**Hand-over after the customer visit**

The customer is a building-toy brand that sells through its own web shop and the marketplaces. They want a radio-controlled tracked robot, with head, arms and fingers, that buyers aged eight and up build from studded bricks, holed beams and pins. Volume is 50,000 a year.

Most of their returns are drives that never ran, or kits damaged in the post. Their parcels get thrown about, and finished robots fall off tables (0.75 m). The robot may come apart into bricks, but the electrics must live.

What they need:

- Bricks that fit what customers own: 8 mm pitch, 3.2 mm plates, 9.6 mm bricks, 4.8 mm studs and pin holes, 4.7 mm cross axles, 3.2 mm clip bars.
- At least 280 pieces for the buyer to fit.
- Built size within 120 long, 150 wide and 240 high, for their display shelf. Under 400 g.
- Driving and steering on a desk or floor at 0.2 to 0.3 m/s. Faster ones run off the table.
- 40 minutes of driving on a charge, and recharging within 2.5 hours from the micro-USB lead they already pack. Their existing 2.4 GHz handset is kept.
- It stays upright when a child slams the controls, also on a 10 degree ramp.
- Children hold the tracks while it drives. That must not break anything.
- The head turns at least 40 degrees each way and the arms swing at least 30 degrees up and down. Head, arms, hands and fingers stay where they are set.
- It makes sounds, and shows when it is on and when it is charging.
- EN 71 and EN IEC 62115.

It will sell at about 49 dollars, so they need it packed for under 14. How we make it and who supplies us is open.

**Design reasoning**

**What the numbers ask for**

I plan on 320 g, a weight of 3.1 N. On a 10 degree ramp that asks 0.55 N of the two tracks together, which is small. The hard loads are misuse: a held track that stalls its motor, a fall, and a long pin pushed into the wrong hole.

Balance matters too. I estimate the centre of mass at 92 mm up and 3 mm behind the middle. The rear idlers stand 32 mm back, so the robot tips at atan(29/92), about 17 degrees.

**A ready-built core and a loose kit**

Motor and gear bricks that the buyer wires up would give more pieces, but also more drives that never run. I put motors, gears, cell and board in one screwed module, tested before packing. Everything else is bricks: 317 pieces for the buyer, 72 of them track links. With two rubber bands for tracks the count would drop to 247, under the 280 asked for.

The module is 39.8 mm wide and stands from 36 to 164 mm above the floor. Its ABS shells are 1.4 mm thick, with studs and pin holes outside. The switch and charging socket sit in its underside, between the legs.

**Two motors between two tracks**

A track pod with its badge takes 48 mm a side. The 150 mm limit then leaves 54 mm for the drive. Two 130-size motors end to end need 2 x (25 + 2.3 + 7) = 68.6 mm with their bosses and shafts, so that layout fails. Standing upright, flat to flat, they take about 30 mm.

An upright motor needs a right-angle stage. A 10-tooth pinion drives a 34-tooth crown wheel, and spur stages of 10 to 40 and 10 to 38 follow: 51.7 to 1. At 9,000 rpm the track sprocket turns at 174 rpm. Twelve links of 6.47 mm pass each turn, which gives 0.225 m/s. Without the last stage it would run 3.8 times as fast.

Bought metal gearmotors would save our gear moulds but put a costlier part in every robot. At 50,000 a year moulded gears suit the price better. Pinions, crown wheels and clusters are PA6. The output gears are acetal, since their hubs turn directly in ABS.

**Torque, and a child holding the track**

The motor gives 0.9 mN m running and 3 mN m stalled. With 65% left after the gears, that makes 30 and 100 mN m at each sprocket. The ramp needs 0.55 / 2 x 12.5 = 3.4 mN m a side, so most of the rest is there for track friction and turning.

A stall pulls the chain with 100 / 12.5 = 8 N. The 10-tooth spur pinions are shifted out by 0.35 to thicken their roots, and their wheels are shifted in. A plate between the gearbox halves backs the crown wheels at 0.05 mm and carries the output gears' inner ends. The driver limits each motor to 1 A, and the controller ends a stall after 0.5 s.

**Tracks that snap together**

The drive sprocket sits at the top of a triangle, 48 mm up, with two idlers at 16 mm. Driving an idler would put the gearbox output 20 mm below the module's underside.

Each track has 36 acetal links, hooked over 1.6 mm bars through 1.3 mm mouths. All three wheels are the same 24-tooth sprocket, so one mould makes all six. The links are 7.4 mm over the hooks and run between beams 8.2 mm apart. There is no tensioner. The hook's position leaves under 1 mm of slack in the chain.

**Posing by friction**

Servos at neck and shoulders would eat the price, so every pose is set by hand. Slit acetal pins, 4.84 in 4.8 mm holes, hold neck, shoulders and wrists. An 11 g arm with its weight 30 mm out needs about 3 mN m, and I expect 20 from the pin. Fingers clip on 3.2 mm bars.

The shoulder plates turn on pins of their own, 16 mm above the shoulders. When they are level, the arms swing about 36 degrees either way before they touch them. The head turns 49 degrees until the chin meets a launcher.

**Moulds that earn their keep**

All plastic pieces are injection moulded: ABS for bricks and beams, acetal for pins, axles, sprockets and track links, polycarbonate for clear pieces. Most bricks are hollow with 1.5 mm walls, which keeps the mass down.

The fit of 0.04 mm strains a 4.8 mm hole by 0.8%, and ABS springs back from 1.2%. The moulds must therefore hold 0.01 mm, which is expensive steel. To pay for it, one mould serves every opaque colour, and one facet wedge serves as crown, cheeks and forearms, five in all.

**Cell, board and wires**

Driving takes about 0.7 A, so a 500 mAh cell lasts 500 / 700 h, or 43 minutes. Lamp and speaker add up to 0.25 A: 500 / 950 h, or 32 minutes. Two stalled motors draw 2 A, and the cell gives 2.5 A for short spells. Charging at 0.3 A takes 1.7 hours plus the slow end.

A long pin pushed into a rear hole would reach the cell, so a wall closes those holes off. One board carries radio, motor driver and charger, not drawn yet. Lamps show through a slot on each side of the tower, and a 20 mm speaker sits behind a grille.

Every lead to motors, speaker, cell and underside has a plug. The motor and speaker leads have a loop, so they can be plugged in while the cover stands 30 mm off. No wire leaves the module.

**Putting it together, and taking it apart**

At the factory the right gearbox half takes both steel pins and its gears and motor, then the middle plate, then the left gears, motor and half. The gearbox screws into the front shell. Cell, board, switch and socket go into the back cover, four screws close it, and both outputs are tested.

The buyer presses on the belly armour, pins on the legs, adds axles, sprockets and outer beams, and closes each chain round its wheels. Pod armour, back, chest, arms and head follow. A broken link or brick is replaced by hand. The cell needs a screwdriver, as a toy's cell should.

**Check against the brief**

- Brick fits: made to the sizes given, with studs at 4.84 mm for grip. To be tested on customers' own bricks.
- Pieces to fit: met, 317 against 280.
- Size: met. 136 of 150 wide, 212.5 of 240 high, and at most 109 of 120 long with the hands forward and the back wedge swung out level.
- Mass: 320 g by estimate, to be weighed.
- Speed: 0.225 m/s by calculation at the motor's 9,000 rpm. If that is its free speed, a load of 0.9 in 3 mN m leaves 70%, or 0.16 m/s, which misses 0.2 and needs a faster last stage. The maker's curve must settle it. A nearly empty cell turns it slower, so the end of a charge is to be tested.
- Running and charging: 43 minutes and about two hours by calculation. Steady sound cuts the 43 to 32, which misses 40: the cell must grow or the speaker draw less. The current is to be tested.
- Upright: starts ramped over 0.3 s reach 0.75 m/s², a quarter of what tips it on the flat. On the 10 degree ramp, slope and start add up to 1.70 + 0.75 = 2.45 of the 3.05 m/s² that tips it. To be tested, as is the grip of hard acetal treads on a smooth ramp. If they slip, they need rubber pads.
- Held tracks: limited by the driver. Stress in teeth and hooks is to be worked out, then tested in stall.
- Head and arms: met, 49 degrees against 40, and about 36 against 30 with the shoulder plates level. Holding is to be tested after wear.
- Sounds and lamps: speaker fitted, lamps still to be drawn. Loudness is to be tested.
- Table falls, parcel drops and both standards: to be tested, once the blow on shells and cell is worked out.
- Handset: the board is to have a 2.4 GHz radio. We must ask for the handset's protocol. Pairing is to be tested.
- Price: not costed, so under 14 dollars packed isn't shown. Parts, moulds and a box, still to be designed, must be added up. Moulded gears, hand-set joints and shared moulds serve it.

The weak spots are my own trades. The tall body stands on short tracks. The tracks and gears have no seals against hair and dust, and need guards. The chain cannot be tightened as it wears, so the wear that lets it jump must be worked out, and the fits depend on costly moulds.

design.py (build123d, millimetres) builds the pieces and their assembly, and ends with product, the parts list, where each made piece names the folder of its shop programs. Its other words: bodies: what moves as one, the first standing still; joins: how the copies of a body hold; joints: a tree, each at 0 in the pose drawn; stops: copies that meet at the end of a range; loops: pins that close a linkage; couples: gears, screws, belts and cables; rolls: how it runs on the floor; cables: drawn only; order: each copy with the way it comes from, and how far; show: about six seconds of the product at work; along: threaded on before the wire is fixed; yearly: how many are made in a year; spec: the ratings, loads, sizes and flows of such a product; drives: what moves each axis; tools: tool points with their payload. Part 1 of 3:

FILE: design.py
"""Tracked brick-built robot: a kit of moulded bricks, beams, pins and links round a ready-made power module."""

import math
from collections import namedtuple
from contextlib import contextmanager
from functools import cache

from build123d import *


# ---------------------------------------------------------------- the brick system
# Studs, sockets, clips, pin holes and cross holes need precision moulds that hold 0.01, as brick makers use.
# So do the track's links and the gears. A fit of 0.04 strains ABS by 0.8%, of the 1.2% that it springs back from; a fit for a common mould would split them.
PITCH = 8.0
PLATE = 3.2
BRICK = 9.6
PLAY = 0.1                      # off each side of a piece
WALL = 1.5
ROOF = 1.1
LIP = 2.4                       # the low edge of a slope
DRAFT, SHUT_OFF = 0.5, 5.0      # of a wall, and of steel that shuts on steel
STUD_D, STUD_H, STUD_BORE = 4.84, 1.7, 3.0      # standard stud, 0.04 tight in its socket
SOCKET, CLEAR_SOCKET = 4.8, 4.81                # polycarbonate bears less strain
STUD_ROOM = 0.03                # between a stud's top and a slope's roof
TUBE_D, TUBE_BORE, POST_D = 6.52, 4.7, 3.2
NOTCH_W, NOTCH_H = 5.2, 1.9     # lets a wedge's edge stand over a stud
FLANK = 0.9                     # fall of a wedge's side, mm a mm
SIDE_HOLE = 5.6                 # height of a brick's side hole or side stud
BAR_D = 3.2                     # standard clip bar

BEAM_W, BEAM_T = 7.4, 7.8
HOLE_D, CBORE_D, CBORE_H = 4.8, 6.2, 0.8        # standard pin hole
LAND = BEAM_T / 2 - CBORE_H     # from a beam's middle to the floor of its counterbore
PIN_D, PIN_BORE, PIN_LIP_D = 4.84, 3.2, 5.3     # friction pin, 0.04 tight in its hole
PIN_SLIT, PIN_SLIT_L = 1.2, 6.2
LIP_BACK = 35                   # the slope of a lip's back: a pull of about 25 N closes the legs and frees the pin
WAIST_D, WAIST_PAD_D, WAIST_SLOT = 4.78, 4.88, 5.6      # a long pin's middle slides in its hole, on two sprung pads
PAD_D, PAD_L, LIP_ARC = 5.05, 1.9, 60           # pads on the sprung legs keep a pin's friction when its shank wears
COLLAR_D, COLLAR_T = 6.0, 0.8
COLLAR_FLAT = 2.6               # from a pin's axis to the flat that sinks its gate
AXLE_D, AXLE_RIB = 4.7, 1.84    # standard cross axle: turns in a pin hole, 0.04 tight in a cross hole
CROSS_D, CROSS_RIB = 4.66, 1.8
CROSS_SLIT, CROSS_SLIT_L = 1.4, 4.2             # lets a beam's cross hole spring
LEAD, GRIP = 0.15, 2.9          # lead-in at a hole's mouth; the part of a cross hole that has no draft

# ---------------------------------------------------------------- running gear
IDLER_X, IDLER_Z = 32.0, 16.0
DRIVE_X, DRIVE_Z = -8.0, 48.0
TRACK_Y = 40.0
SPROCKET_TEETH, SPROCKET_D, SPROCKET_W = 24, 26.6, 3.0
SEAT_D, SEAT_FLANK = 1.7, 20    # a round seat for a link's bar between each two teeth
TIP_W = 1.0                     # the teeth taper, and find their way between a link's cheeks
LINKS = 36
WHEELS = [(-IDLER_X, IDLER_Z), (IDLER_X, IDLER_Z), (DRIVE_X, DRIVE_Z)]
LINK_PITCH = sum(math.dist(WHEELS[k - 1], WHEELS[k]) for k in range(3)) / (LINKS - SPROCKET_TEETH / 2)
LINK_TURN = 720 / SPROCKET_TEETH                # one link to two teeth
CHAIN_R = LINK_PITCH / 2 / math.sin(math.radians(LINK_TURN / 2))
LINK_FOLD = (-25, 90)           # how far a link folds outward and inward on its neighbour
FIRST_LINK = 23.5               # the bar on top of the apex sprocket, in links from under the rear idler
SEATED_LINK, FOLLOWING_LINKS = 9, (7, 27)       # counted forward from there: the link that has just come onto the front idler, and one in each slope
LINK_BAR, HOOK_BORE, HOOK_D, HOOK_MOUTH = 1.6, 1.8, 3.6, 1.3    # a hook springs over the bar, and can be opened again
HOOK_X = LINK_PITCH - 0.08      # takes back the hook's play: the chain has 1 mm of slack, too little to lift over the teeth
HOOK_LEAN = 25.0                # the mouth leans so that a hook clears the next tread on its way on
CHEEK_IN, CHEEK_T, CHEEK_OUT, HOOK_T = 1.6, 0.8, 2.5, 1.2       # the hooks bear a stalled drive, and stay within the sprocket's hub to pass the beams
TREAD_W, TREAD_L, TREAD_TOP, TREAD_T = 21.0, 4.8, 3.5, 0.9
TREAD_HOLE, TREAD_HOLES, TREAD_RIB, RIB_T = 3.0, 5, 1.3, 0.9

# ---------------------------------------------------------------- power module; heights above the floor, depths from the robot's middle
SEAM_X = -20.0
SHELL, SHELL_R = 1.4, 0.7       # the wall, and the radius in its hidden corners
MODULE_W, TOWER_W, NECK_W = 39.8, 23.8, 15.6
MODULE_Z, FACE_Z, STEP_Z, COVER_Z, TOWER_Z, NECK_Z = 36.0, 56.1, 108.0, 124.0, 154.0, 164.0
STEP_X, FACE_X, NECK_X, BACK_X = 10.0, 19.6, 12.0, -28.0
FLANGE_T = 2.4
FRAME_X, REAR_X = -8.0, -24.0   # the two columns of side holes
FRAME_PINS, TOWER_PINS = (64.0, 104.0), (128.0, 136.0)
REAR_HOLES = [56.0 + PITCH * k for k in range(7)]
SIDE_STUD_X, SIDE_STUDS = -1.7, (56.0, 88.0)
BRACE_STUDS = (64.0, 80.0)
FACE_ROWS = (60.0, 68.0, 92.0, 100.0, 108.0, 116.0, 124.0, 148.0)
STEP_ROWS = [44.0 + PITCH * k for k in range(8)]
GRILLE_Z = 80.0
GRILLE_RINGS = ((2.8, 8, 1.2), (5.2, 12, 1.1), (7.7, 16, 1.0))   # radius, holes, diameter
CROSS_Z = 136.0
SLOT_Z, SLOT_X, SLOT_L, SLOT_W = 112.6, -13.9, 7.0, 3.0         # a lamp behind each: power on the right, charging on the left
VENT, DENT = (92.0, -15.8, 5.2, 2.4), (112.0, -8.0, 3.2, 2.0)   # in the right side: height, x, length and width
SCREW_Y, SCREW_Z = 16.0, (48.0, 112.0)
GROOVE_Y, GROOVE_W, GROOVE_L = 8.0, 2.4, 74.0
COVER_R, RING_D, RING_H = 6.0, 7.4, 0.3                         # the cover's round corners, and the rings at its screws
KNUCKLE_X, KNUCKLE_Z = -26.0, 136.0
PILOT_D, PILOT_L, CLEAR_D, BOSS_D, SEAT_T = 1.7, 6.2, 2.4, 4.4, 1.2     # for 2.2 tapping screws
SCREW_L, SPIGOT = 6.5, 3.2
BOARD_X, BOARD_T, BOARD_W, BOARD_Z = -16.3, 1.0, 19.6, (81.0, 152.0)
BOARD_SCREWS = (121.5, 143.0)
EAR_Z, EAR_L, EAR_W = 92.0, 5.0, 25.2                           # where the board rests beside the cell
CHANNEL_Z, CHANNEL_W = (52.0, 72.0), 4.2
BAY_Y, BAY_T, BAY_Z = 10.5, 1.35, (76.5, 106.2)                 # the wall that ends the rear holes, and where it rises to the board
LOW_RIB_X = -22.3                                               # the cover's ribs stop short of the gearbox
TIE_T, TIE_OFF = 1.7, 3.4                                       # ribs on both sides of a pin hole tie its second wall to the side
STOP_Z, STOP_T = FRAME_PINS[1] - 1.0, 1.5                       # lower edge and root of the wall that ends an upper frame hole
PLUGS = {"underside": (85.0, 0.3), "left motor": (105.0, -6.0), "speaker": (105.0, 0.0), "right motor": (105.0, 6.0), "cell": (113.0, -1.6)}
LEADS_Z, CELL_SOCKET, CELL_PLUG = 120.6, (5.0, 10.0, 6.6), (4.5, 7.8, 8.6)  # JST PH
CELL, CELL_Z, TAPE_T = (37.0, 20.0, 8.0), 99.5, 0.8             # 802035 pouch with its protection board
CELL_ROOM = CELL[0] + 2.0
SPEAKER_D, SPEAKER_T = 20.0, 3.6
SPEAKER_RIM, SPEAKER_SEAT = 1.5, 0.5                            # its rim is glued on a ring that lifts it clear of the shell's round corners
SPEAKER_X = FACE_X - SHELL - SPEAKER_SEAT
PORT_Y, PORT_W, PORT_T, PORT_L = 5.6, 7.5, 2.5, 5.6             # micro-USB B socket in the underside
SWITCH, LEVER, LEVER_L, TAG_PITCH, TAG_L = (8.6, 3.7, 3.6), 1.5, 4.0, 2.5, 3.0  # SS12D00G4 beside it
SWITCH_Y, SWITCH_Z, SWITCH_TRAVEL = -5.2, MODULE_Z + 0.9, 2.0
CAP, CAP_GAP = (6.0, 4.4, 3.9), 0.2

# ---------------------------------------------------------------- gearbox
MODULE, BACKLASH = 0.5, 0.1
SHIFT = 0.35                    # out on the spur pinions and in on their wheels, so that both bear a stall
PINION, CROWN, WHEEL, OUTPUT = 10, 34, 40, 38
RATIO = CROWN * WHEEL * OUTPUT / PINION ** 3
GEAR_PIN, GEAR_BORE = 2.0, 2.05
MOUTH = 0.4                     # lead-in of bores, spigots and seats
OUTPUT_AT = Vector(DRIVE_X, DRIVE_Z)
CLUSTER_ANGLE, CROWN_ANGLE = 125, 20    # of each pin from the one before it
CLUSTER_AT = OUTPUT_AT + Vector(MODULE * (PINION + OUTPUT) / 2, 0).rotate(Axis.Z, CLUSTER_ANGLE)
CROWN_AT = CLUSTER_AT + Vector(MODULE * (PINION + WHEEL) / 2, 0).rotate(Axis.Z, CROWN_ANGLE)
MOTOR_D, MOTOR_FLAT, MOTOR_L, SHAFT_L = 20.1, 15.1, 25.0, 7.0               # standard 130 can
MOTOR_BOSS, MOTOR_BOSS_L, END_BOSS, END_BOSS_L = 6.15, 1.7, 9.9, 2.3
MOTOR_Y, MOTOR_Z = 7.6, 74.0
MOTOR_BED = MOTOR_Y + MOTOR_FLAT / 2 + 0.1
CRADLE_W, SADDLE_T, SADDLE_Y, STEADY_Z = 14.4, 1.5, 8.6, 96.0   # the right half's saddles reach past the left motor's axis
PINION_GAP, PINION_FACE, PINION_L, TERMINAL_X = MOTOR_BOSS_L + 0.2, 4.0, 6.1, 8.0
CROWN_PIN_L, CLUSTER_PIN_L = 20.0, 24.0
WHEEL_Y, OUTPUT_Y = (5.9, 7.4), (7.7, 10.6)     # the planes of the two spur stages
CASE_Y, CASE_T, HUB_END, HUB_D = 10.75, 1.2, 18.2, 7.0
CASE_POSTS, CUP_FLOOR = ((4.4, 41.6), (-18.0, 72.5)), 4.2
MID_Y, CROWN_FLOAT = 0.8, 0.05  # the middle plate's faces, which take the crown wheels' thrust
MID_R = 3.3                     # its rim round the posts and pins
PILOT_Y, POST_PILOT = 1.8, 4.2  # the spigots that locate the left half
CLUSTER_HUB, CLUSTER_END = 5.0, 1.3
STUB_D, STUB_END, STUB_BOSS = 2.4, 0.7, 4.0     # the output gears' inner journals
LUG_X, LUG_Y, LUG_Z, LUG_T = -10.0, 15.5, 56.0, 1.5

# ---------------------------------------------------------------- upper body and pose
SHOULDER_Z, PAULDRON_Z = 136.0, 152.0
ARM_Y = 36.0                    # the arm's inner face
FAIRING_W, FAIRING_TOP, FAIRING_R, FAIRING_T = 24.0, 12.0, 16.0, 1.3
FAIRING_BOSS = 20.0
ARM_NOSE, BACK_NOSE = 12.0, 11.6                # from a fairing's boss to its front face
ARM_SWEEP = 4.0                 # the arm fairing's skin draws in toward its tail, by so many degrees
ARM_HOLES, ARM_HOLES_Z = (-8.0, -16.0, -24.0), 8.0      # in its inner side; the first takes the shoulder pin
DIMPLE, DIMPLE_D, DIMPLE_H = (-1.0, 5.5), 4.4, 0.2      # round its gate
WRIST_Z, SKIRT_H = 0.8, 1.6     # the wrist plate's pin above its underside, and its rear row below
LUG_DROP, TWIN_DROP = 4.0, 0.6  # from a plate's underside to its pin hole
KNUCKLE_U, THUMB_U, FAN_ANGLE, FAN_SPAN = 16.0, 8.0, 22.0, 3.6
THUMB_Y, BAR_Z = 6.4, 2.4
FINGER_L, FINGER_W, CLIP_D, CLIP_W, CLIP_MOUTH = 12.0, 5.2, 5.4, 3.0, 2.92
CLIP_BORE, CLIP_GRIP, CLIP_JAW = 3.3, 3.1, 66.0  # the jaws' tips close 0.1 under the bar, so many degrees from the mouth
CLIP_SLIT, CLIP_SLIT_L = 1.2, 3.2               # lengthens the jaws: they pass the bar at 1.2% strain and hold it at 0.5%
HINGE_X, HINGE_Z = -16.0, 168.0                 # the back wedge's pin
BACK_TILT = 41.0
CHIN_Z = 175.6
TEMPLE = 9.6                    # from the head's middle to the foot of a cheek
HEAD_TURN = -43.0
ARM_TILT, WRIST_TURN = {1: 10.0, -1: 21.0}, {1: 0.0, -1: 6.0}
FINGER_TILT = {1: (5.0, -2.0, -8.0, 57.0, 49.0), -1: (-9.0, -8.0, -8.0, 59.0, 59.0)}

BASE = (Align.CENTER, Align.CENTER, Align.MIN)
TOP = (Align.CENTER, Align.CENTER, Align.MAX)
SLANT = math.tan(math.radians(DRAFT))
X, Y, Z = Vector(1, 0, 0), Vector(0, 1, 0), Vector(0, 0, 1)


# ================================================================ features that the pieces share
def rect(x0, x1, y0, y1):
    return [(x0, y0), (x1, y0), (x1, y1), (x0, y1)]


def footprint(nx, ny, inset=PLAY, x0=None):
    """nx by ny studs about the origin; slopes begin at x0 and fall toward +x."""
    x0 = -nx * PITCH / 2 if x0 is None else x0
    return rect(x0 + inset, x0 + nx * PITCH - inset, -ny * PITCH / 2 + inset, ny * PITCH / 2 - inset)


def grid(nx, ny, x=0.0):
    return [(x + (i - (nx - 1) / 2) * PITCH, (j - (ny - 1) / 2) * PITCH) for i in range(nx) for j in range(ny)]


def outline(points):
    clockwise = sum(a[0] * b[1] - b[0] * a[1] for a, b in zip(points, [*points[1:], points[0]])) < 0
    with BuildSketch() as s:
        Polygon(*(points[::-1] if clockwise else points), align=None)
    return s.sketch


def drafted(shape, z0, z1):
    """A sketch or a list of corners drawn from z0 to z1, narrowing by the draft."""
    with BuildPart() as p:
        extrude(outline(shape) if isinstance(shape, list) else shape, amount=abs(z1 - z0), taper=DRAFT)
        if z1 < z0:
            mirror(about=Plane.XY, mode=Mode.REPLACE)
    return Pos(0, 0, z0) * p.part


def both_ways(shape, thickness):
    """Drafted up and down from a parting in the middle."""
    with BuildPart() as p:
        add(drafted(shape, 0, thickness / 2))
        mirror(about=Plane.XY)
    return p.part


def slab(x0, x1, y0, y1, z0, z1):
    with BuildPart() as p:
        with Locations(((x0 + x1) / 2, (y0 + y1) / 2, (z0 + z1) / 2)):
            Box(abs(x1 - x0), abs(y1 - y0), abs(z1 - z0))
    return p.part


def turned(profile):
    """Corners (radius, z) revolved about z."""
    with BuildPart() as p:
        revolve(Plane.XZ * outline(profile), Axis.Z)
    return p.part


def peg(d, z0, z1):
    """A round boss or core of diameter d at z0, narrowing by the draft to z1."""
    return turned([(0, z0), (d / 2, z0), (d / 2 - abs(z1 - z0) * SLANT, z1), (0, z1)])


def rod(d, z0, z1):
    return turned(rect(0, d / 2, z0, z1))


def lead_in(d, z, way, size=MOUTH):
    """The chamfer at the mouth of a bore that opens at z, up (1) or down (-1)."""
    return turned([(0, z - way * (size + 0.2)), (d / 2 - 0.2, z - way * (size + 0.2)), (d / 2 + size, z), (0, z)])


def end_chamfer(d, z, way, size=MOUTH):
    """What a chamfer takes from the end of a round that ends at z."""
    return turned([(d / 2 - size, z), (d / 2 + 0.2, z), (d / 2 + 0.2, z - way * (size + 0.2))])


def across(x, y, z, side=1):
    """Lays a feature's z axis along +y or -y."""
    return Location(Plane((x, y, z), x_dir=X, z_dir=side * Y))


def along(x, y, z, side=1):
    """Lays a feature's z axis along +x or -x."""
    return Location(Plane((x, y, z), x_dir=Y, z_dir=side * X))


@cache
def stud(hollow=False, sunk=0.0):
    r, bore, lead = STUD_D / 2, STUD_BORE / 2 if hollow else 0, 0.15
    return turned([(bore, -sunk), (r, -sunk), (r, STUD_H - lead), (r - lead, STUD_H), (bore, STUD_H)])


@cache
def half_hole(depth=BEAM_T / 2, reach=1.0):
    """A pin hole from the counterbored face of a beam that lies about z = 0, to a depth."""
    face = BEAM_T / 2
    return turned([(0, face - depth), (HOLE_D / 2, face - depth), (HOLE_D / 2, LAND - LEAD), (HOLE_D / 2 + LEAD, LAND), (CBORE_D / 2, LAND),
                   (CBORE_D / 2 + 0.04, face), (CBORE_D / 2 + 0.04 + reach * SLANT, face + reach), (0, face + reach)])


@cache
def pin_hole():
    with BuildPart() as p:
        add(half_hole())
        mirror(about=Plane.XY)
    return p.part


def cross(rib, d):
    with BuildSketch() as s:
        Rectangle(d + 1, rib)
        Rectangle(rib, d + 1)
        Circle(d / 2, mode=Mode.INTERSECT)
    return s.sketch


@cache
def cross_socket(floor, mouth):
    """A cross hole that grips at its floor and opens by the draft toward its mouth."""
    knee = floor + math.copysign(GRIP, mouth - floor)
    flare = 2.4 * abs(mouth - knee) * SLANT
    with BuildPart() as p:
        for z, more in ((floor, 0), (knee, 0), (mouth, flare)):
            with BuildSketch(Plane.XY.offset(z)):
                add(cross(CROSS_RIB + more, CROSS_D + more))
        loft(ruled=True)
    return p.part


@cache
def cross_hole():
    with BuildPart() as p:
        add(cross_socket(0, PITCH / 2))
        mirror(about=Plane.XY)
    return p.part


def underside(nx, ny, depth, x0=None):
    """The room under a brick, less the tubes or posts that grip the studs."""
    spots = grid(max(nx - 1, 1), max(ny - 1, 1), 0 if x0 is None else x0 + nx * PITCH / 2)
    with BuildPart() as p:
        add(drafted(footprint(nx, ny, PLAY + WALL, x0), 0, depth))
        if nx * ny > 1:
            with Locations(*spots):
                if min(nx, ny) > 1:
                    add(peg(TUBE_D + 2 * depth * SLANT, depth, 0), mode=Mode.SUBTRACT)
                    add(peg(TUBE_BORE, 0, depth))
                else:
                    add(peg(POST_D + 2 * depth * SLANT, depth, 0), mode=Mode.SUBTRACT)
                    if depth > PLATE:
                        web = rect(-0.45, 0.45, -4, 4) if nx > ny else rect(-4, 4, -0.45, 0.45)
                        add(drafted([(1.2 * x, 1.2 * y) for x, y in web], depth, 0), mode=Mode.SUBTRACT)
    return p.part


def roof(length, height, flat=0.0, curved=False, drop=0.0, low=LIP, edge=None):
    """All that lies under a slope's top. With an edge, under the flank that falls away sideways from it."""
    with BuildSketch(Plane.XZ.offset(-(edge or 0))) as s:
        with BuildLine():
            start, end = (flat, height - drop), (length, low - drop)
            Polyline(end, (length, -40), (-2, -40), (-2, height - drop), start)
            TangentArc(start, end, tangent=(1, 0)) if curved else Line(start, end)
        make_face()
    with BuildPart() as p:
        extrude(s.sketch, amount=38, dir=(0, math.copysign(1, edge), -FLANK) if edge else Y, both=True)
    return p.part


def brick(nx, ny, height, studs=True):
    with BuildPart() as p:
        add(drafted(footprint(nx, ny), 0, height))
        add(underside(nx, ny, height - ROOF), mode=Mode.SUBTRACT)
        if studs:
            with Locations(Pos(0, 0, height)), Locations(*grid(nx, ny)):
                add(stud())
    return p.part


def step_room(ny, nx=1):
    """The step under the high end of a curved slope, which takes a plate."""
    return slab(-1, nx * PITCH + PLAY, -ny * PITCH / 2 - PLAY, ny * PITCH / 2 + PLAY, -1, PLATE)


def slope_room(nx, ny, height, flat=0.0, curved=False, low=LIP, skin=ROOF):
    with BuildPart() as p:
        add(underside(nx, ny, height, 0))
        add(roof(nx * PITCH + PLAY, height, flat, curved, skin, low), mode=Mode.INTERSECT)
    return p.part


def stud_relief(nx, ny):
    """Takes a low slope's roof back over the studs that stand in its step"""
    top = PLATE + STUD_H + STUD_ROOM
    with BuildPart() as p:
        with Locations(*grid(1, ny, PITCH / 2)):
            add(rod(STUD_D + 2 * STUD_ROOM, PLATE, top))
        add(underside(nx, ny, top, 0), mode=Mode.INTERSECT)
    return p.part


def slope(nx, ny, height, flat=0.0, curved=False, low=LIP, skin=ROOF, step=False):
    with BuildPart() as p:
        add(drafted(footprint(nx, ny, x0=0), 0, height + 1))
        add(roof(nx * PITCH + PLAY, height, flat, curved, low=low), mode=Mode.INTERSECT)
        add(slope_room(nx, ny, height, flat, curved, low, skin), mode=Mode.SUBTRACT)
        if step:
            add(step_room(ny), mode=Mode.SUBTRACT)
        if step and height < BRICK:
            add(stud_relief(nx, ny), mode=Mode.SUBTRACT)
        if flat >= PITCH:
            with Locations(Pos(0, 0, height)), Locations(*grid(1, ny, PITCH / 2)):
                add(stud())
    return p.part


def other_hand(piece):
    with BuildPart() as p:
        add(piece)
        mirror(about=Plane.XZ, mode=Mode.REPLACE)
    return p.part


# ================================================================ plates, tiles and bricks
def make_plate_1x1():
    return brick(1, 1, PLATE)


def make_plate_1x2():
    return brick(2, 1, PLATE)


def make_clear_plate_1x2():
    return brick(2, 1, PLATE)


def make_plate_1x3():
    return brick(3, 1, PLATE)


def make_plate_1x4():
    return brick(4, 1, PLATE)


def make_plate_1x6():
    return brick(6, 1, PLATE)


def make_plate_2x2():
    return brick(2, 2, PLATE)


def make_plate_2x3():
    return brick(3, 2, PLATE)


def make_brick_2x2():
    return brick(2, 2, BRICK)


def make_tile_1x2():
    return brick(2, 1, PLATE, studs=False)


def make_tile_1x3():
    return brick(3, 1, PLATE, studs=False)


def make_tile_2x2():
    return brick(2, 2, PLATE, studs=False)


def make_grille_tile():
    with BuildPart() as p:
        add(make_tile_1x2())
        with Locations(Pos(0, 0, NOTCH_H)), GridLocations(0, 3.1, 1, 2):
            Box(2 * PITCH, 1.3, PLATE, align=BASE, mode=Mode.SUBTRACT)
    return p.part


def make_clear_grille_tile():
    return make_grille_tile()


def make_round_plate(socket=SOCKET):
    r, foot = PITCH / 2 - PLAY, PLATE - ROOF - 0.1
    with BuildPart() as p:
        add(turned([(0, 0), (3.4, 0), (3.4, foot), (r, foot), (r, PLATE), (0, PLATE)]))
        add(rod(socket, 0, PLATE - ROOF), mode=Mode.SUBTRACT)
        with Locations((0, 0, PLATE)):
            add(stud())
    return p.part


def make_clear_round_plate():
    return make_round_plate(CLEAR_SOCKET)


def make_round_brick():
    side, height = 2 * PITCH - 2 * PLAY, 2 * PLATE
    with BuildPart() as p:
        for z in (0, height):
            with BuildSketch(Plane.XY.offset(z)):
                RectangleRounded(side - 2 * z * SLANT, side - 2 * z * SLANT, 7 - z * SLANT)
        loft(ruled=True)
        add(peg(side - 2 * WALL, 0, height - ROOF), mode=Mode.SUBTRACT)
        add(peg(TUBE_D + 0.1, height - ROOF, 0))
        add(peg(TUBE_BORE, 0, height - ROOF), mode=Mode.SUBTRACT)
        with Locations(Pos(0, 0, height)), Locations(*grid(2, 2)):
            add(stud())
    return p.part


def holed_brick(nx, holes, studs):
    with BuildPart() as p:
        add(drafted(footprint(nx, 1), 0, BRICK))
        add(underside(nx, 1, PLATE - ROOF), mode=Mode.SUBTRACT)
        end = nx * PITCH / 2 - PLAY - WALL
        if end - holes[-1] > 5:
            with PolarLocations(0, 2):
                add(drafted(rect(holes[-1] + 3.6, end - 0.2, -2.2, 2.2), 1, BRICK - ROOF), mode=Mode.SUBTRACT)
        with Locations(*[across(x, 0, SIDE_HOLE) for x in holes]):
            add(pin_hole(), mode=Mode.SUBTRACT)
        with Locations(Pos(0, 0, BRICK)), Locations(*grid(studs, 1)):
            add(stud(hollow=True))
    return p.part


def make_holed_brick_1x2():
    return holed_brick(2, [x for x, _ in grid(2, 1)], 1)


def make_holed_brick_1x5():
    return holed_brick(5, [x for x, _ in grid(4, 1)], 5)


def make_head_brick():
    face, temple = PITCH - PLAY, TEMPLE - PLAY
    with BuildPart() as p:
        add(drafted(rect(-face, face, -temple, temple), 0, BRICK))
        add(underside(2, 2, BRICK - ROOF), mode=Mode.SUBTRACT)
        with Locations(Pos(0, 0, BRICK)), Locations(*grid(2, 2)):
            add(stud())
        with Locations(along(face, 0, SIDE_HOLE), *[along(-face, y, SIDE_HOLE, -1) for _, y in grid(1, 2)],
                       *[across(x, side * temple, SIDE_HOLE, side) for x, _ in grid(2, 1) for side in (1, -1)]):
            add(stud(sunk=0.3))
    return p.part


RAIL_H = 5.0


def make_side_stud_plate():
    with BuildPart() as p:
        add(brick(6, 1, RAIL_H))
        with Locations(*[across(side * (SIDE_STUDS[1] - SIDE_STUDS[0]) / 2, PITCH / 2, RAIL_H / 2) for side in (1, -1)]):
            add(stud(sunk=0.4))
    return p.part


# ================================================================ slopes and arches
def make_slope_1x1():
    return slope(1, 1, 2 * PLATE - 0.2, skin=1.2)


def make_slope_1x2():
    return slope(2, 1, BRICK, PITCH, skin=1.5)


def make_slope_2x3():
    return slope(3, 2, BRICK, PITCH, skin=1.2)


def make_grille_slope():
    with BuildPart() as p:
        add(slope(2, 1, 2 * PLATE, low=2.6))
        with Locations(Pos(PITCH, 0, 0)), GridLocations(4.6, 0, 3, 1):
            add(drafted(rect(-1.7, 1.7, -2.2, 2.2), 2 * PLATE, NOTCH_H), mode=Mode.SUBTRACT)
    return p.part


def make_curved_slope_1x2():
    return slope(2, 1, 2 * PLATE, curved=True, step=True)


def make_curved_slope_2x2():
    return slope(2, 2, 2 * PLATE, curved=True, step=True)


def make_curved_slope_1x3():
    return slope(3, 1, BRICK, curved=True, skin=1.2, step=True)


ROUNDED_H, ROUNDED_LOW, ROUNDED_SKIN, CHEST_R = BRICK + PLATE, 6.0, 1.6, 8.0


def make_rounded_brick_1x4():
    return slope(1, 4, ROUNDED_H, curved=True, low=ROUNDED_LOW, skin=ROUNDED_SKIN)


def chest_end(inset):
    """All that lies within the chest brick's rounded lower end."""
    with BuildPart() as p:
        add(slab(-1, PITCH + 1, inset - 2 * PITCH, 2 * PITCH + 1, -1, ROUNDED_H + PLAY - inset))
        fillet(p.edges().filter_by(Axis.X).group_by(Axis.Z)[-1].sort_by(Axis.Y)[0], CHEST_R - inset)
    return p.part


@cache
def make_chest_brick_left():
    with BuildPart() as room:
        add(slope_room(1, 4, ROUNDED_H, curved=True, low=ROUNDED_LOW, skin=ROUNDED_SKIN))
        add(chest_end(WALL), mode=Mode.INTERSECT)
    with BuildPart() as p:
        add(drafted(footprint(1, 4, x0=0), 0, ROUNDED_H + 1))
        add(roof(PITCH + PLAY, ROUNDED_H, curved=True, low=ROUNDED_LOW), mode=Mode.INTERSECT)
        add(chest_end(0), mode=Mode.INTERSECT)
        add(room.part, mode=Mode.SUBTRACT)
    return p.part


def make_chest_brick_right():
    return other_hand(make_chest_brick_left())


ARCH_H, ARCH_SPAN, ARCH_RISE = 2 * BRICK, 2 * PITCH + PLAY, 13.3


def arch_room():
    with BuildPart() as p:
        with BuildSketch(Plane.XZ):
            Ellipse(ARCH_SPAN + 0.1, ARCH_RISE + 1, align=(Align.CENTER, Align.CENTER))
        extrude(amount=PITCH, both=True)
    return Pos(0, 0, -1) * p.part


def make_arch():
    length, ledge = 3 * PITCH, ARCH_H - PLATE
    with BuildPart() as channel:
        add(drafted(footprint(3, 1, PLAY + WALL, 0), 0, ARCH_H))
        add(roof(length + PLAY, ARCH_H, PITCH, True, 1.8, 5.0), mode=Mode.INTERSECT)
        add(drafted(rect(-1, PITCH + WALL, -5, 5), ARCH_H, ledge - ROOF), mode=Mode.SUBTRACT)
    with BuildPart() as p:
        add(drafted(footprint(3, 1, x0=0), 0, ARCH_H + 1))
        add(roof(length + PLAY, ARCH_H, PITCH, True, low=5.0), mode=Mode.INTERSECT)
        add(slab(-1, PITCH + PLAY, -5, 5, ledge, ARCH_H + 1), mode=Mode.SUBTRACT)
        add([arch_room(), channel.part], mode=Mode.SUBTRACT)
        with Locations((PITCH / 2, 0, ledge)):
            add(stud())
    return p.part


# ================================================================ wedges
def notches(places, edge, sides):
    return [slab(x - NOTCH_W / 2, x + NOTCH_W / 2, side * (edge + 0.8), side * (edge + PITCH + 1), -1, NOTCH_H) for x in places for side in sides]


def wedge_notches(nx, ny, flat, sides):
    return notches([PITCH * (k + 0.5) for k in range(flat, nx - 1)], ny * PITCH / 2, sides)


def curved_wedge(nx, ny, flat, sides):
    """ny rows that curve down after `flat` studs, with a wing on each of `sides` that runs out at the tip."""
    length, edge, straight = nx * PITCH, ny * PITCH / 2, flat * PITCH
    top = dict(length=length + PLAY, height=BRICK, flat=straight, curved=True)
    wing = [(PLAY, edge + PITCH - PLAY), *[(straight, edge + PITCH - PLAY)] * bool(flat), (length - PLAY, edge + 0.2)]
    plan = [(x, y if 1 in sides else edge - PLAY) for x, y in wing] + [(x, -y) for x, y in wing[::-1]] if -1 in sides else \
        wing + [(length - PLAY, PLAY - edge), (PLAY, PLAY - edge)]
    start, run = straight + WALL, 0.65 * (length - straight)
    with BuildPart() as room:
        add(underside(nx, ny, BRICK, 0))
        for side in sides:
            add(drafted([(x, side * y) for x, y in ((start, edge - 0.4), (straight + run, edge - 0.4), (straight + run, edge + 1.2), (start, edge + 5.8))], 0, BRICK))
            if flat:
                with Locations((0, side * (edge + PITCH / 2))):
                    add(underside(flat, 1, BRICK, 0))
        add(roof(**top, drop=1.2), mode=Mode.INTERSECT)
        for side in sides:
            add(roof(**top, drop=1.6, edge=side * edge), mode=Mode.INTERSECT)
    with BuildPart() as p:
        add(drafted(plan, 0, BRICK + 1))
        add(roof(**top), mode=Mode.INTERSECT)
        for side in sides:
            add(roof(**top, edge=side * edge), mode=Mode.INTERSECT)
        add(room.part, mode=Mode.SUBTRACT)
        add(wedge_notches(nx, ny, flat, sides), mode=Mode.SUBTRACT)
        if flat:
            with Locations(Pos(0, 0, BRICK)), Locations(*grid(flat, ny, straight / 2)):
                add(stud())
    return p.part


@cache
def make_pod_wedge_left():
    return curved_wedge(6, 1, 2, (1,))


def make_pod_wedge_right():
    return other_hand(make_pod_wedge_left())


def make_back_wedge():
    return curved_wedge(6, 2, 2, (1, -1))


def make_shoulder_wedge():
    with BuildPart() as p:
        add(curved_wedge(4, 2, 0, (1, -1)))
        add(step_room(2, 2), mode=Mode.SUBTRACT)
    return p.part


BROW, FACET_LIP = 5.2, 1.7      # the heights of the facet wedge's front edge and of its sides
FACET_NOTCH = PITCH + 2.4       # from here on its corners stand over a stud


def facet_steps():
    """The room under the front row and under the corners, which rises with their edges."""
    with BuildPart() as corners:
        with BuildSketch(Plane.YZ.offset(FACET_NOTCH)):
            add(outline([(y * side, z) for side in (1, -1) for y, z in ((2 * PITCH, -1), (2 * PITCH, FACET_LIP), (PITCH + 3.6, FACET_LIP), (PITCH + PLAY, PLATE))[::side]]))
        extrude(amount=PITCH, dir=X)
    return [slab(PITCH - PLAY, 2 * PITCH + 1, -PITCH - PLAY, PITCH + PLAY, -1, PLATE), corners.part]


def facets(drop):
    """All that lies under the facet wedge's top, front, sides and corners."""
    peak, side, nose = Vector(PITCH, PITCH, BRICK - drop), Vector(PITCH, 2 * PITCH, FACET_LIP - drop), Vector(2 * PITCH, PITCH, BROW - drop)
    with BuildPart() as p:
        add(slab(-1, 2 * PITCH + 1, 0, 2 * PITCH + 1, -5, BRICK - drop))
        for normal in (X.cross(side - peak), (nose - peak).cross(Y), (nose - peak).cross(side - peak)):
            split(bisect_by=Plane(peak, z_dir=normal), keep=Keep.BOTTOM)
        mirror(about=Plane.XZ)
    return p.part


def make_facet_wedge():
    near, far = PITCH - PLAY, 2 * PITCH - PLAY
    with BuildPart() as room:
        add(underside(2, 2, BRICK, 0))
        add(facets(1.2), mode=Mode.INTERSECT)
    with BuildPart() as wings:
        with Locations(*[(0, side * 1.5 * PITCH) for side in (1, -1)]):
            add(underside(1, 1, BRICK, 0))
        add(facets(WALL), mode=Mode.INTERSECT)
    with BuildPart() as p:
        add(drafted([(PLAY, -far), (near, -far), (far, -PITCH - 0.2), (far, PITCH + 0.2), (near, far), (PLAY, far)], 0, BRICK + 1))
        add(facets(0), mode=Mode.INTERSECT)
        add([room.part, wings.part], mode=Mode.SUBTRACT)
        add(facet_steps(), mode=Mode.SUBTRACT)
        with Locations(Pos(0, 0, BRICK)), Locations(*grid(1, 2, PITCH / 2)):
            add(stud())
    return p.part


def flat_wedge(height):
    edge = PITCH / 2
    with BuildPart() as p:
        add(drafted([(PLAY, PLAY - edge), (4 * PITCH - PLAY, PLAY - edge), (4 * PITCH - PLAY, edge), (PLAY, edge + PITCH - PLAY)], 0, height))
        add(underside(4, 1, height - ROOF, 0), mode=Mode.SUBTRACT)
        if height > PLATE:
            add(drafted([(1.6, edge - 0.4), (21, edge - 0.4), (21, edge + 1.2), (1.6, edge + 6)], 0, height - ROOF), mode=Mode.SUBTRACT)
        add(wedge_notches(4, 1, 0, (1,)), mode=Mode.SUBTRACT)
        with Locations(Pos(0, 0, height)), Locations(*grid(4, 1, 2 * PITCH)):
            add(stud())
    return p.part


def make_wedge_plate_left():
    return flat_wedge(PLATE)


def make_wedge_plate_right():
    return other_hand(flat_wedge(PLATE))


def make_wedge_brick_left():
    return flat_wedge(BRICK)


def make_wedge_brick_right():
    return other_hand(flat_wedge(BRICK))


# ================================================================ beams, pins and axles
def bar_outline(*legs):
    """Beam legs, each from one hole to another, in studs."""
    with BuildSketch() as s:
        for a, b in legs:
            with Locations(Vector(a) * (PITCH / 2) + Vector(b) * (PITCH / 2)):
                SlotCenterToCenter(math.dist(a, b) * PITCH, BEAM_W, rotation=90 * (a[0] == b[0]))
    return s.sketch


def waist_outline():
    """The hourglass between two pin holes; its waist is closed"""
    with BuildSketch() as s:
        Rectangle(3.4, BEAM_W - 1.9)
        Rectangle(4, 2.4, mode=Mode.SUBTRACT)
        with GridLocations(PITCH, 0, 2, 1):
            Circle(4.05, mode=Mode.SUBTRACT)
    return s.sketch


@cache
def waist_pocket():
    """That pocket in a beam's upper face."""
    with BuildPart() as p:
        extrude(Pos(0, 0, BEAM_T / 2) * waist_outline(), amount=-1.2, taper=2)
    return p.part


def beam(*legs, crossed=()):
    holes, waists = set(), []
    for a, b in legs:
        n = round(math.dist(a, b))
        step = (Vector(b) - Vector(a)) / n
        holes |= {(round(a[0] + step.X * k), round(a[1] + step.Y * k)) for k in range(n + 1)}
        waists += [Location((Vector(a) + step * (k + 0.5)) * PITCH, 90 * (a[0] == b[0])) for k in range(n)]
    with BuildPart() as p:
        add(both_ways(bar_outline(*legs), BEAM_T))
        with Locations(*[Vector(h) * PITCH for h in sorted(holes - set(crossed))]):
            add(pin_hole(), mode=Mode.SUBTRACT)
        for h in crossed:
            with Locations(Vector(h) * PITCH):
                add(cross_hole(), mode=Mode.SUBTRACT)
                add([drafted(rect(-CROSS_SLIT_L, 0, -CROSS_SLIT / 2, CROSS_SLIT / 2), side * BEAM_T / 2, 0) for side in (1, -1)], mode=Mode.SUBTRACT)
        with Locations(*waists), Locations(Rot(0, 0, 0), Rot(180, 0, 0)):
            add(waist_pocket(), mode=Mode.SUBTRACT)
    return p.part


def make_link_2():
    return beam(((0, 0), (1, 0)), crossed=[(1, 0)])


def make_beam_3():
    return beam(((0, 0), (2, 0)))


def make_beam_4():
    return beam(((0, 0), (3, 0)))


def make_beam_9():
    return beam(((0, 0), (8, 0)))


def make_beam_11():
    return beam(((0, 0), (10, 0)))


def make_l_beam_3x5():
    return beam(((0, 0), (4, 0)), ((0, 0), (0, 2)))


def make_l_beam_2x4():
    return beam(((0, 0), (3, 0)), ((0, 0), (0, 1)), crossed=[(3, 0)])


def make_t_beam():
    return beam(((0, 0), (2, 0)), ((0, -1), (0, 1)))


def pin_core(studs):
    """The bore of a pin's slit end, drawn on beyond its tip."""
    tip = studs * PITCH - 0.15
    return turned([(0, 0), (PIN_BORE / 2 - tip * SLANT, 0), (PIN_BORE / 2, tip), (PIN_BORE / 2, tip + 20), (0, tip + 20)])


@cache
def pin_shank(studs=1, pads=False):
    """One slit end of a pin, from its collar along +z. The legs spring in along x; their lips snap into a counterbore and cam out again, and their pads press on the hole."""
    tip, catch, r = studs * PITCH - 0.15, (studs - 0.5) * PITCH + LAND, PIN_D / 2
    foot = PAD_D / 2 if pads else r
    crest = catch + (PIN_LIP_D / 2 - foot) / math.tan(math.radians(LIP_BACK))
    root = [(r - 0.3, catch - PAD_L), (r - 0.05, catch - PAD_L), (foot, catch - PAD_L + 0.6)] if pads else [(r - 0.3, catch)]
    ridges = [[*root, (foot, catch), (PIN_LIP_D / 2, crest), (r - 0.15, tip), (r - 0.3, tip)]]
    neck, slits = [(r, COLLAR_T)], [(tip - PIN_SLIT_L, tip + 1)]
    if studs > 1:
        middle, waist = PITCH / 2 + COLLAR_T / 2, WAIST_D / 2
        neck = [(waist, COLLAR_T), (waist, PITCH + CBORE_H - 0.2), (r, PITCH + CBORE_H + 0.2)]
        ridges.append([(waist - 0.1, middle - PAD_L), (WAIST_PAD_D / 2, middle - 0.5), (WAIST_PAD_D / 2, middle + 0.5), (waist - 0.1, middle + PAD_L)])
        slits.append((middle - WAIST_SLOT / 2, middle + WAIST_SLOT / 2))
    with BuildPart() as p:
        add(turned([(0, 0), (COLLAR_D / 2, 0), (COLLAR_D / 2, COLLAR_T), *neck, (r, tip - 0.15), (r - 0.15, tip), (0, tip)]))
        for ridge in ridges:
            for angle in (0, 180):
                revolve(Rot(0, 0, angle - LIP_ARC / 2) * (Plane.XZ * outline(ridge)), Axis.Z, LIP_ARC)
        add(pin_core(studs), mode=Mode.SUBTRACT)
        add([slab(-PIN_SLIT / 2, PIN_SLIT / 2, -4, 4, *slit) for slit in slits], mode=Mode.SUBTRACT)
    return p.part


def axle_rod(z0, z1):
    with BuildPart() as p:
        extrude(Pos(0, 0, z0) * cross(AXLE_RIB, AXLE_D), amount=z1 - z0)
        add(turned([(0, z0), (1.9, z0), (2.6, z0 + 0.7), (2.6, z1 - 0.7), (1.9, z1), (0, z1)]), mode=Mode.INTERSECT)
    return p.part


def pin(ahead, pads=False):
    """Pins and axles lie along x: a slit end toward -x, and something else ahead of the collar."""
    with BuildPart() as p:
        with Locations(along(0, 0, 0, -1)):
            add(pin_shank(pads=pads))
        with Locations(along(0, 0, 0)):
            add(ahead)
        add(slab(-COLLAR_T - PLAY, COLLAR_T + PLAY, -COLLAR_D, -COLLAR_FLAT, -COLLAR_D, COLLAR_D), mode=Mode.SUBTRACT)
    return p.part


def make_pin():
    return pin(pin_shank(pads=True), pads=True)


def make_long_pin():
    return pin(pin_shank(2, pads=True), pads=True)


def make_half_pin():
    return pin(stud(hollow=True))


def make_axle_pin():
    with BuildPart() as p:
        add(pin(rod(COLLAR_D, 0, PLAY / 2)))
        with Locations(along(0, 0, 0)):
            add(axle_rod(-0.7, PITCH - PLAY))
    return p.part


def axle(studs):
    with BuildPart() as p:
        with Locations(along(0, 0, 0)):
            add(axle_rod(PLAY, studs * PITCH - PLAY))
    return p.part


def make_axle_2():
    return axle(2)


def make_axle_3():
    return axle(3)


def make_axle_6():
    return axle(6)


def make_muzzle():
    with BuildPart() as p:
        add(stud())
        mirror(about=Plane.XY, mode=Mode.REPLACE)
        add(rod(CBORE_D, 0, CBORE_H + 0.1))
        with Locations((0, 0, CBORE_H + 0.1)):
            add(stud())
        add(rod(STUD_BORE, -PLATE, PLATE), mode=Mode.SUBTRACT)
    return p.part


# ================================================================ sprocket and track link
def gear_outline(module, teeth, backlash, shift=0.0):
    """Involute teeth of 20 degrees, with a gap on +x."""
    r, involute = module * teeth / 2, lambda a: math.tan(a) - a
    base, tip, root = r * math.cos(math.radians(20)), r + (1 + shift) * module, r - (1.25 - shift) * module
    start = max(base, root + 0.1 * module)

    def flank(radius, k, side):
        half = ((math.pi / 2 + 2 * shift * math.tan(math.radians(20))) * module - backlash) / (2 * r) + involute(math.radians(20)) - involute(math.acos(min(1, base / radius)))
        angle = (k + 0.5) * math.tau / teeth + side * half
        return radius * math.cos(angle), radius * math.sin(angle)

    edges = []
    for k in range(teeth):
        gap = [flank(start, k - 1, 1), flank(root, k - 1, 1), flank(root, k, -1), flank(start, k, -1)]
        edges += [Edge.make_line(a, b) for a, b in (*zip(gap, gap[1:]), (flank(tip, k, -1), flank(tip, k, 1)))]
        edges += [Edge.make_three_point_arc(*[flank(radius, k, side) for radius in (start, (start + tip) / 2, tip)]) for side in (-1, 1)]
    with BuildSketch() as s:
        make_face(edges)
    return s.sketch


def tooth_gap():
    """A seat about the origin, with straight flanks that open along +x."""
    foot = Vector(0, SEAT_D / 2).rotate(Axis.Z, SEAT_FLANK)
    top = foot + Vector(SEAT_D, 0).rotate(Axis.Z, SEAT_FLANK)
    with BuildSketch() as s:
        with BuildLine():
            ThreePointArc(foot, (-SEAT_D / 2, 0), (foot.X, -foot.Y))
            Polyline((foot.X, -foot.Y), (top.X, -top.Y), top, foot)
        make_face()
    return s.sketch


def make_sprocket():
    web, ring, root = 1.6, 6.8, CHAIN_R - SEAT_D / 2 - 0.1
    with BuildPart() as p:
        add(turned([(0, 0), (SPROCKET_D / 2, 0), (SPROCKET_D / 2, TIP_W / 2), (root, SPROCKET_W / 2), (0, SPROCKET_W / 2)]))
        with BuildSketch():
            with PolarLocations(CHAIN_R, SPROCKET_TEETH):
                add(tooth_gap())
        extrude(amount=SPROCKET_W, mode=Mode.SUBTRACT)
        add(rod(19.2, web / 2, SPROCKET_W), mode=Mode.SUBTRACT)
        add(peg(ring, 0, BEAM_T / 2))
        with Locations(*grid(2, 2)):
            add(peg(ring, 0, BEAM_T / 2))
            add(rod(HOLE_D, 0, BEAM_T), mode=Mode.SUBTRACT)
        add(cross_socket(0, PITCH / 2), mode=Mode.SUBTRACT)
        mirror(about=Plane.XY)
    return p.part


TREAD_X = (LINK_PITCH - TREAD_L) / 2, (LINK_PITCH + TREAD_L) / 2


def make_track_link():
    """The bar lies on the origin, the hooks one pitch along x, and the tread outward along z."""
    (x0, x1), under, knee = TREAD_X, TREAD_TOP - TREAD_T, (2.2, 3.6)
    with BuildSketch(Plane.XZ.offset(CHEEK_IN)) as inner:
        Circle(1.4)
        Polygon((0, -1.4), (knee[1], -1), (knee[1], under), (x0, under), (x0, 0), align=None)
    with BuildSketch(Plane.XZ.offset(CHEEK_OUT)) as outer:
        Polygon((knee[0], -1), (x1, -1), (x1, under), (knee[0], under), align=None)
        with Locations((HOOK_X, 0)):
            Circle(HOOK_D / 2)
            Circle(HOOK_BORE / 2, mode=Mode.SUBTRACT)
            Polygon((-HOOK_MOUTH / 2, 0), (-HOOK_MOUTH / 2, -1), (-0.9, -2), (0.9, -2), (HOOK_MOUTH / 2, -1), (HOOK_MOUTH / 2, 0),
                    rotation=HOOK_LEAN, align=None, mode=Mode.SUBTRACT)
    with BuildPart() as p:
        extrude(inner.sketch, amount=CHEEK_T, dir=-Y)
        extrude(outer.sketch, amount=HOOK_T, dir=-Y)
        add(slab(*knee, -CHEEK_OUT - 0.1, -CHEEK_IN - 0.1, -1, under))
        # each wing's two ribs run into the cheeks; one is bevelled where the next link's hook comes on
        add(slab(x1 - RIB_T, x1, -TREAD_W / 2, -CHEEK_OUT - HOOK_T, under - TREAD_RIB, under))
        add(slab(x0, x0 + RIB_T, -TREAD_W / 2, -CHEEK_IN - CHEEK_T, under - TREAD_RIB, under))
        with BuildSketch(Plane.XZ.offset(CHEEK_IN + CHEEK_T)):
            Polygon((x0, under), (x0, under - TREAD_RIB), (x0 + TREAD_RIB * math.tan(math.radians(HOOK_LEAN)), under - TREAD_RIB), align=None)
        extrude(amount=HOOK_T + 0.4, dir=-Y, mode=Mode.SUBTRACT)
        mirror(about=Plane.XZ)
        with BuildSketch(Plane.XY.offset(under)):
            with Locations((LINK_PITCH / 2, 0)):
                Rectangle(TREAD_L, TREAD_W)
                with GridLocations(0, TREAD_W / TREAD_HOLES - 0.1, 1, TREAD_HOLES):
                    Circle(TREAD_HOLE / 2 - 0.05, mode=Mode.SUBTRACT)
        extrude(amount=TREAD_T)
        with Locations(across(0, 0, 0)):
            Cylinder(LINK_BAR / 2, 2 * (CHEEK_OUT + HOOK_T))
    return p.part


# ================================================================ hinge plates, hands, neck and eye
def lug_outline(up):
    """A pin eye about the origin, with a drafted shank that rises to `up`."""
    r = BEAM_W / 2
    with BuildSketch(Plane.XZ) as s:
        with BuildLine():
            ThreePointArc((-r, 0), (0, -r), (r, 0))
            Polyline((r, 0), (r + up * SLANT, up), (-r - up * SLANT, up), (-r, 0))
        make_face()
    return s.sketch


def lug(y0, y1, up):
    """That eye from y0 to y1, drafted on its faces too."""
    with BuildPart() as p:
        extrude(Pos(0, y0, 0) * lug_outline(up), amount=y1 - y0, dir=Y)
        add(drafted(rect(-PITCH, PITCH, y0, y1), up, -BEAM_W), mode=Mode.INTERSECT)
    return p.part


def solid_plate(nx, ny):
    with BuildPart() as p:
        add(drafted(footprint(nx, ny), 0, PLATE))
        with Locations(Pos(0, 0, PLATE)), Locations(*grid(nx, ny)):
            add(stud(hollow=True))
            add(rod(STUD_BORE, -1, 0), mode=Mode.SUBTRACT)
    return p.part

def make_lug_plate():
    with BuildPart() as p:
        add(solid_plate(2, 2))
        with Locations((0, 0, -LUG_DROP)):
            add(lug(PLAY, PITCH - PLAY, LUG_DROP))
        with Locations(across(0, PITCH / 2, -LUG_DROP)):
            add(pin_hole(), mode=Mode.SUBTRACT)
    return p.part


def make_twin_lug_plate():
    with BuildPart() as p:
        add(solid_plate(2, 2))
        with PolarLocations(0, 2), Locations((0, 0, -TWIN_DROP)):
            add(lug(1.0, PITCH - PLAY, TWIN_DROP))
            with Locations(across(0, PITCH / 2, 0)):
                add(half_hole(BEAM_T + PLAY), mode=Mode.SUBTRACT)
    return p.part


def make_wrist_plate():
    """A plate with a deeper rear row, and a pin that points back from it."""
    with BuildPart() as skirt:
        add(drafted(rect(PLAY - PITCH, -PLAY, PLAY - PITCH, PITCH - PLAY), 0, -SKIRT_H))
        add(drafted(footprint(2, 2, PLAY + WALL - SKIRT_H * SLANT), -SKIRT_H, 0), mode=Mode.SUBTRACT)
    with BuildPart() as root:
        with Locations(along(-PITCH, 0, WRIST_Z)):
            add(rod(COLLAR_D, 0, ROOF))
        split(bisect_by=Plane.XY.offset(PLATE), keep=Keep.BOTTOM)
    with BuildPart() as p:
        add([make_plate_2x2(), skirt.part, root.part])
        with Locations(along(-PITCH, 0, WRIST_Z, -1)):
            add(pin_shank())
    return p.part


def knuckles():
    """The palm's three bars, each along its own y: inner, middle and outer."""
    middle = Pos(KNUCKLE_U, 0, BAR_Z)
    return [middle * Pos(0, side * FAN_SPAN) * Rot(0, 0, side * FAN_ANGLE) * Pos(0, side * FAN_SPAN) for side in (-1, 0, 1)]


POST_R, POST_H, STRUT_W, STRUT_H, RAMP_L = 2.0, 3.6, 1.3, 2.8, 3.5


def make_palm():
    """A plate with a ramp that carries on the wedge's front, and four struts to a fan of three bars."""
    inner, middle, outer = knuckles()
    post, edge = (outer * Pos(0, FAN_SPAN)).position, PITCH / 2 + PLAY
    with BuildPart() as p:
        add(brick(1, 2, PLATE))
        with BuildSketch(Plane.XZ):
            add(outline([(edge - 0.5, 1.4), (edge + RAMP_L, 1.4), (edge + RAMP_L, PLATE - 0.2), (edge, BROW), (edge, PLATE - 0.2), (edge - 0.5, PLATE - 0.2)]))
        extrude(amount=PITCH - 2 * PLAY, both=True)
        with Locations(inner, middle, outer), Locations(across(0, 0, 0)):
            Cylinder(BAR_D / 2, 2 * FAN_SPAN - 1)
        for side in (1, -1):
            for root, tip in (((3.2, side * 2.4), (KNUCKLE_U, side * FAN_SPAN)), ((3.2, side * 6.9), (post.X, side * post.Y))):
                with Locations((*tip, BAR_Z)):
                    Cylinder(POST_R, POST_H)
                with BuildSketch(Plane.XY.offset(PLATE - PLAY - STRUT_H)):
                    SlotCenterPoint((Vector(root) + Vector(tip)) / 2, tip, STRUT_W)
                extrude(amount=STRUT_H)
    return p.part


def make_handle_plate():
    """Two arms carry the thumbs' bar; a bead on each end keeps a thumb from sliding off."""
    arm, bead = THUMB_Y - CLIP_W / 2 - PLAY, THUMB_Y + CLIP_W / 2 + PLAY
    with BuildPart() as p:
        add(brick(1, 2, PLATE))
        for side in (1, -1):
            add(slab(PITCH / 2 - 0.5, THUMB_U, side * (arm - WALL), side * arm, 0.6, PLATE - 0.2))
            with Locations(across(THUMB_U, 0, BAR_Z, side)):
                add([rod(BAR_D, 0, bead), rod(2 * POST_R, arm - WALL, arm), rod(BAR_D + 0.6, bead, bead + 0.5)])
    return p.part


def make_finger():
    """A C-clip about z, whose sprung jaws press the bar into its root, and an eight-sided sleeve along x."""
    apex, spread = CLIP_GRIP / 2 / math.cos(math.radians(CLIP_JAW)), CLIP_D / math.tan(math.radians(CLIP_JAW))
    with BuildSketch() as bore:
        with Locations(((BAR_D - CLIP_BORE) / 2, 0)):
            Circle(CLIP_BORE / 2)
        Polygon((-apex, 0), (CLIP_D - apex, -spread), (CLIP_D - apex, spread), align=None, mode=Mode.INTERSECT)
    with BuildPart() as p:
        with BuildSketch():
            Circle(CLIP_D / 2)
            with Locations((3.4, 0)):
                Rectangle(3.2, 3.4)
            add(bore.sketch, mode=Mode.SUBTRACT)
            Polygon((0, -CLIP_MOUTH / 2), (0, CLIP_MOUTH / 2), (-1, CLIP_MOUTH / 2), (-3, 2.2), (-3, -2.2), (-1, -CLIP_MOUTH / 2), align=None, mode=Mode.SUBTRACT)
            SlotCenterPoint((CLIP_SLIT_L / 2, 0), (CLIP_SLIT_L, 0), CLIP_SLIT, mode=Mode.SUBTRACT)
        extrude(amount=CLIP_W / 2, both=True)
        with BuildSketch(Plane.YZ.offset(4.6)):
            RegularPolygon(FINGER_W / 2, 8, major_radius=False, rotation=22.5)
        extrude(amount=FINGER_L - 4.6)
        with Locations(along(0, 0, 0)):
            add(peg(BAR_D, FINGER_L, 5.6), mode=Mode.SUBTRACT)
        with Locations((6.8, 0)):
            Cylinder(0.7, FINGER_W, mode=Mode.SUBTRACT)
    return p.part


def make_cross_hub():
    near, far = PITCH / 2 - PLAY, 1.5 * PITCH - PLAY
    arm = [(near, -near), (far, -near), (far, near)]
    with BuildPart() as p:
        add(drafted([tuple(Vector(c).rotate(Axis.Z, 90 * k))[:2] for k in range(4) for c in arm], 0, PLATE))
        add(peg(BEAM_W, 0, PLAY - BRICK))
        add(cross_socket(1.0, -BRICK), mode=Mode.SUBTRACT)
        with PolarLocations(PITCH, 4):
            add(underside(1, 1, PLATE - ROOF), mode=Mode.SUBTRACT)
        with Locations(Pos(0, 0, PLATE)), Locations(*{*grid(3, 1), *grid(1, 3)}):
            add(stud())
    return p.part


FOOT_X, FOOT_T, FOOT_HOLE = 4.0, 2.0, -6.4


def make_launcher_bracket():
    """A plate with a foot, square to it, whose holes grip two studs."""
    with BuildPart() as p:
        add(brick(1, 2, PLATE))
        add(slab(FOOT_X - 0.4, FOOT_X + FOOT_T, 2 * PLAY - PITCH, PITCH - 2 * PLAY, 0, PLATE - 0.2))
        add(drafted(rect(FOOT_X, FOOT_X + FOOT_T, 2 * PLAY - PITCH, PITCH - 2 * PLAY), 0, FOOT_HOLE - PITCH / 2 + PLAY))
        for _, y in grid(1, 2):
            with Locations(along(0, y, FOOT_HOLE)):
                add(rod(SOCKET, FOOT_X - 1, PITCH), mode=Mode.SUBTRACT)
            with Locations(along(0, y, FOOT_HOLE + PITCH)):
                add(rod(NOTCH_W, FOOT_X - 0.05, PITCH), mode=Mode.SUBTRACT)
    return p.part


def make_neck_frame():
    """Turning hole on the origin; a tail, is keyed to the module and carries the back wedge."""
    with BuildSketch() as plan:
        Rectangle(BEAM_T, 2 * PITCH)
        with Locations((HINGE_X / 2, 0)):
            Rectangle(-HINGE_X, BEAM_W)
    with BuildPart() as p:
        add(both_ways(plan.sketch, BEAM_T))
        with Locations(along(0, PITCH, 0), along(0, -PITCH, 0)):
            Cylinder(BEAM_W / 2 + 0.1, BEAM_T - 0.2)
            add(cross_socket(-PITCH / 2, 30), mode=Mode.SUBTRACT)
        with Locations(across(HINGE_X, 0, 0)):
            Cylinder(PITCH / 2, 2 * PITCH - 2 * PLAY)
        with Locations(across(HINGE_X, PITCH / 2, 0), across(HINGE_X, -PITCH / 2, 0, -1)):
            add(half_hole(BEAM_T + PLAY), mode=Mode.SUBTRACT)
        with Locations((HINGE_X - 1, 0)):
            add([drafted(rect(-4, 4, -CBORE_H - 2 * PLAY, CBORE_H + 2 * PLAY), z, 0) for z in (5, -5)], mode=Mode.SUBTRACT)
        add(pin_hole(), mode=Mode.SUBTRACT)
        with Locations((FRAME_X, 0)):
            add(cross_hole(), mode=Mode.SUBTRACT)
    return p.part


NECK_DROP = CHIN_Z - HINGE_Z - PITCH / 2
RING_X = (1.0, 3.4)


def make_neck_plate():
    with BuildPart() as p:
        add(solid_plate(3, 2))
        with Locations((-PITCH, 0)):
            add(rod(BEAM_W, -NECK_DROP, 0))
            with Locations(Pos(0, 0, -NECK_DROP) * Rot(180, 0, 90)):
                add(pin_shank())
            add(peg(PIN_BORE - 0.14, -NECK_DROP, 1), mode=Mode.SUBTRACT)
        with BuildSketch(Plane.YZ.offset(RING_X[0])):
            with Locations((0, 0.3)):
                Circle(BEAM_W / 2)
                Circle(HOLE_D / 2, mode=Mode.SUBTRACT)
            Rectangle(PITCH, PITCH, align=(Align.CENTER, Align.MAX), mode=Mode.INTERSECT)
        extrude(amount=RING_X[1] - RING_X[0])
    return p.part


def make_eye():
    with BuildPart() as p:
        with BuildSketch(Plane.XZ):
            with BuildLine():
                Polyline((0, PLATE), (0, 0), (PITCH, 0), (PITCH, 1.2))
                TangentArc((0, PLATE), (PITCH, 1.2), tangent=(1, 0))
            make_face()
        revolve(axis=Axis.Z)
        add(rod(SOCKET, 0, NOTCH_H), mode=Mode.SUBTRACT)
        add(turned(rect(2.1, 3.1, PLATE - 1, PLATE + 0.5)))
        with PolarLocations(5.6, 4):
            add(turned(rect(1.0, 2.1, 1.1, PLATE + 1)), mode=Mode.SUBTRACT)
    return p.part


# ================================================================ fairings
def fairing_form(inset=0.0, sweep=0.0, length=60.0):
    """All that lies under a fairing's skin: flat at its inner edge, then a quarter round down to the outer."""
    r, y, z = FAIRING_R - inset, FAIRING_W - FAIRING_R, FAIRING_TOP - FAIRING_R
    with BuildPart() as p:
        with BuildSketch(Plane.YZ):
            with BuildLine():
                RadiusArc((y, z + r), (y + r, z), r)
                Polyline((y + r, z), (y + r, -30), (-30, -30), (-30, z + r), (y, z + r))
            make_face()
        extrude(amount=length, both=True)
    return p.part.rotate(Axis((ARM_NOSE, FAIRING_BOSS, 0), Z), sweep) if sweep else p.part


def fairing_scoop():
    return peg(6.7, 2 * FAIRING_TOP, BEAM_T / 2)


def edge_relief(plan, sweep, steep):
    """What is taken from under the steep outer edge, so that it ends square and not in a feather."""
    def under(c):
        y = c.Y + (ARM_NOSE - c.X) * math.tan(math.radians(sweep))
        return FAIRING_TOP - FAIRING_R + math.sqrt(FAIRING_R ** 2 - (min(y, FAIRING_W) - FAIRING_W + FAIRING_R) ** 2) - FAIRING_T

    edge = [Vector(c) for c in plan[plan.index(max(plan, key=lambda c: c[1])):] if c[1] > steep]
    line = [a + (b - a) * k / 3 for a, b in zip(edge, edge[1:]) for k in range(3)] + edge[-1:]
    with BuildPart() as p:
        extrude(Plane.XZ * outline([(line[0].X + 5, -9), (line[0].X + 5, under(line[0])), *[(c.X, under(c)) for c in line], (line[-1].X, -9)]), amount=FAIRING_W + 1, dir=Y)
    return p.part
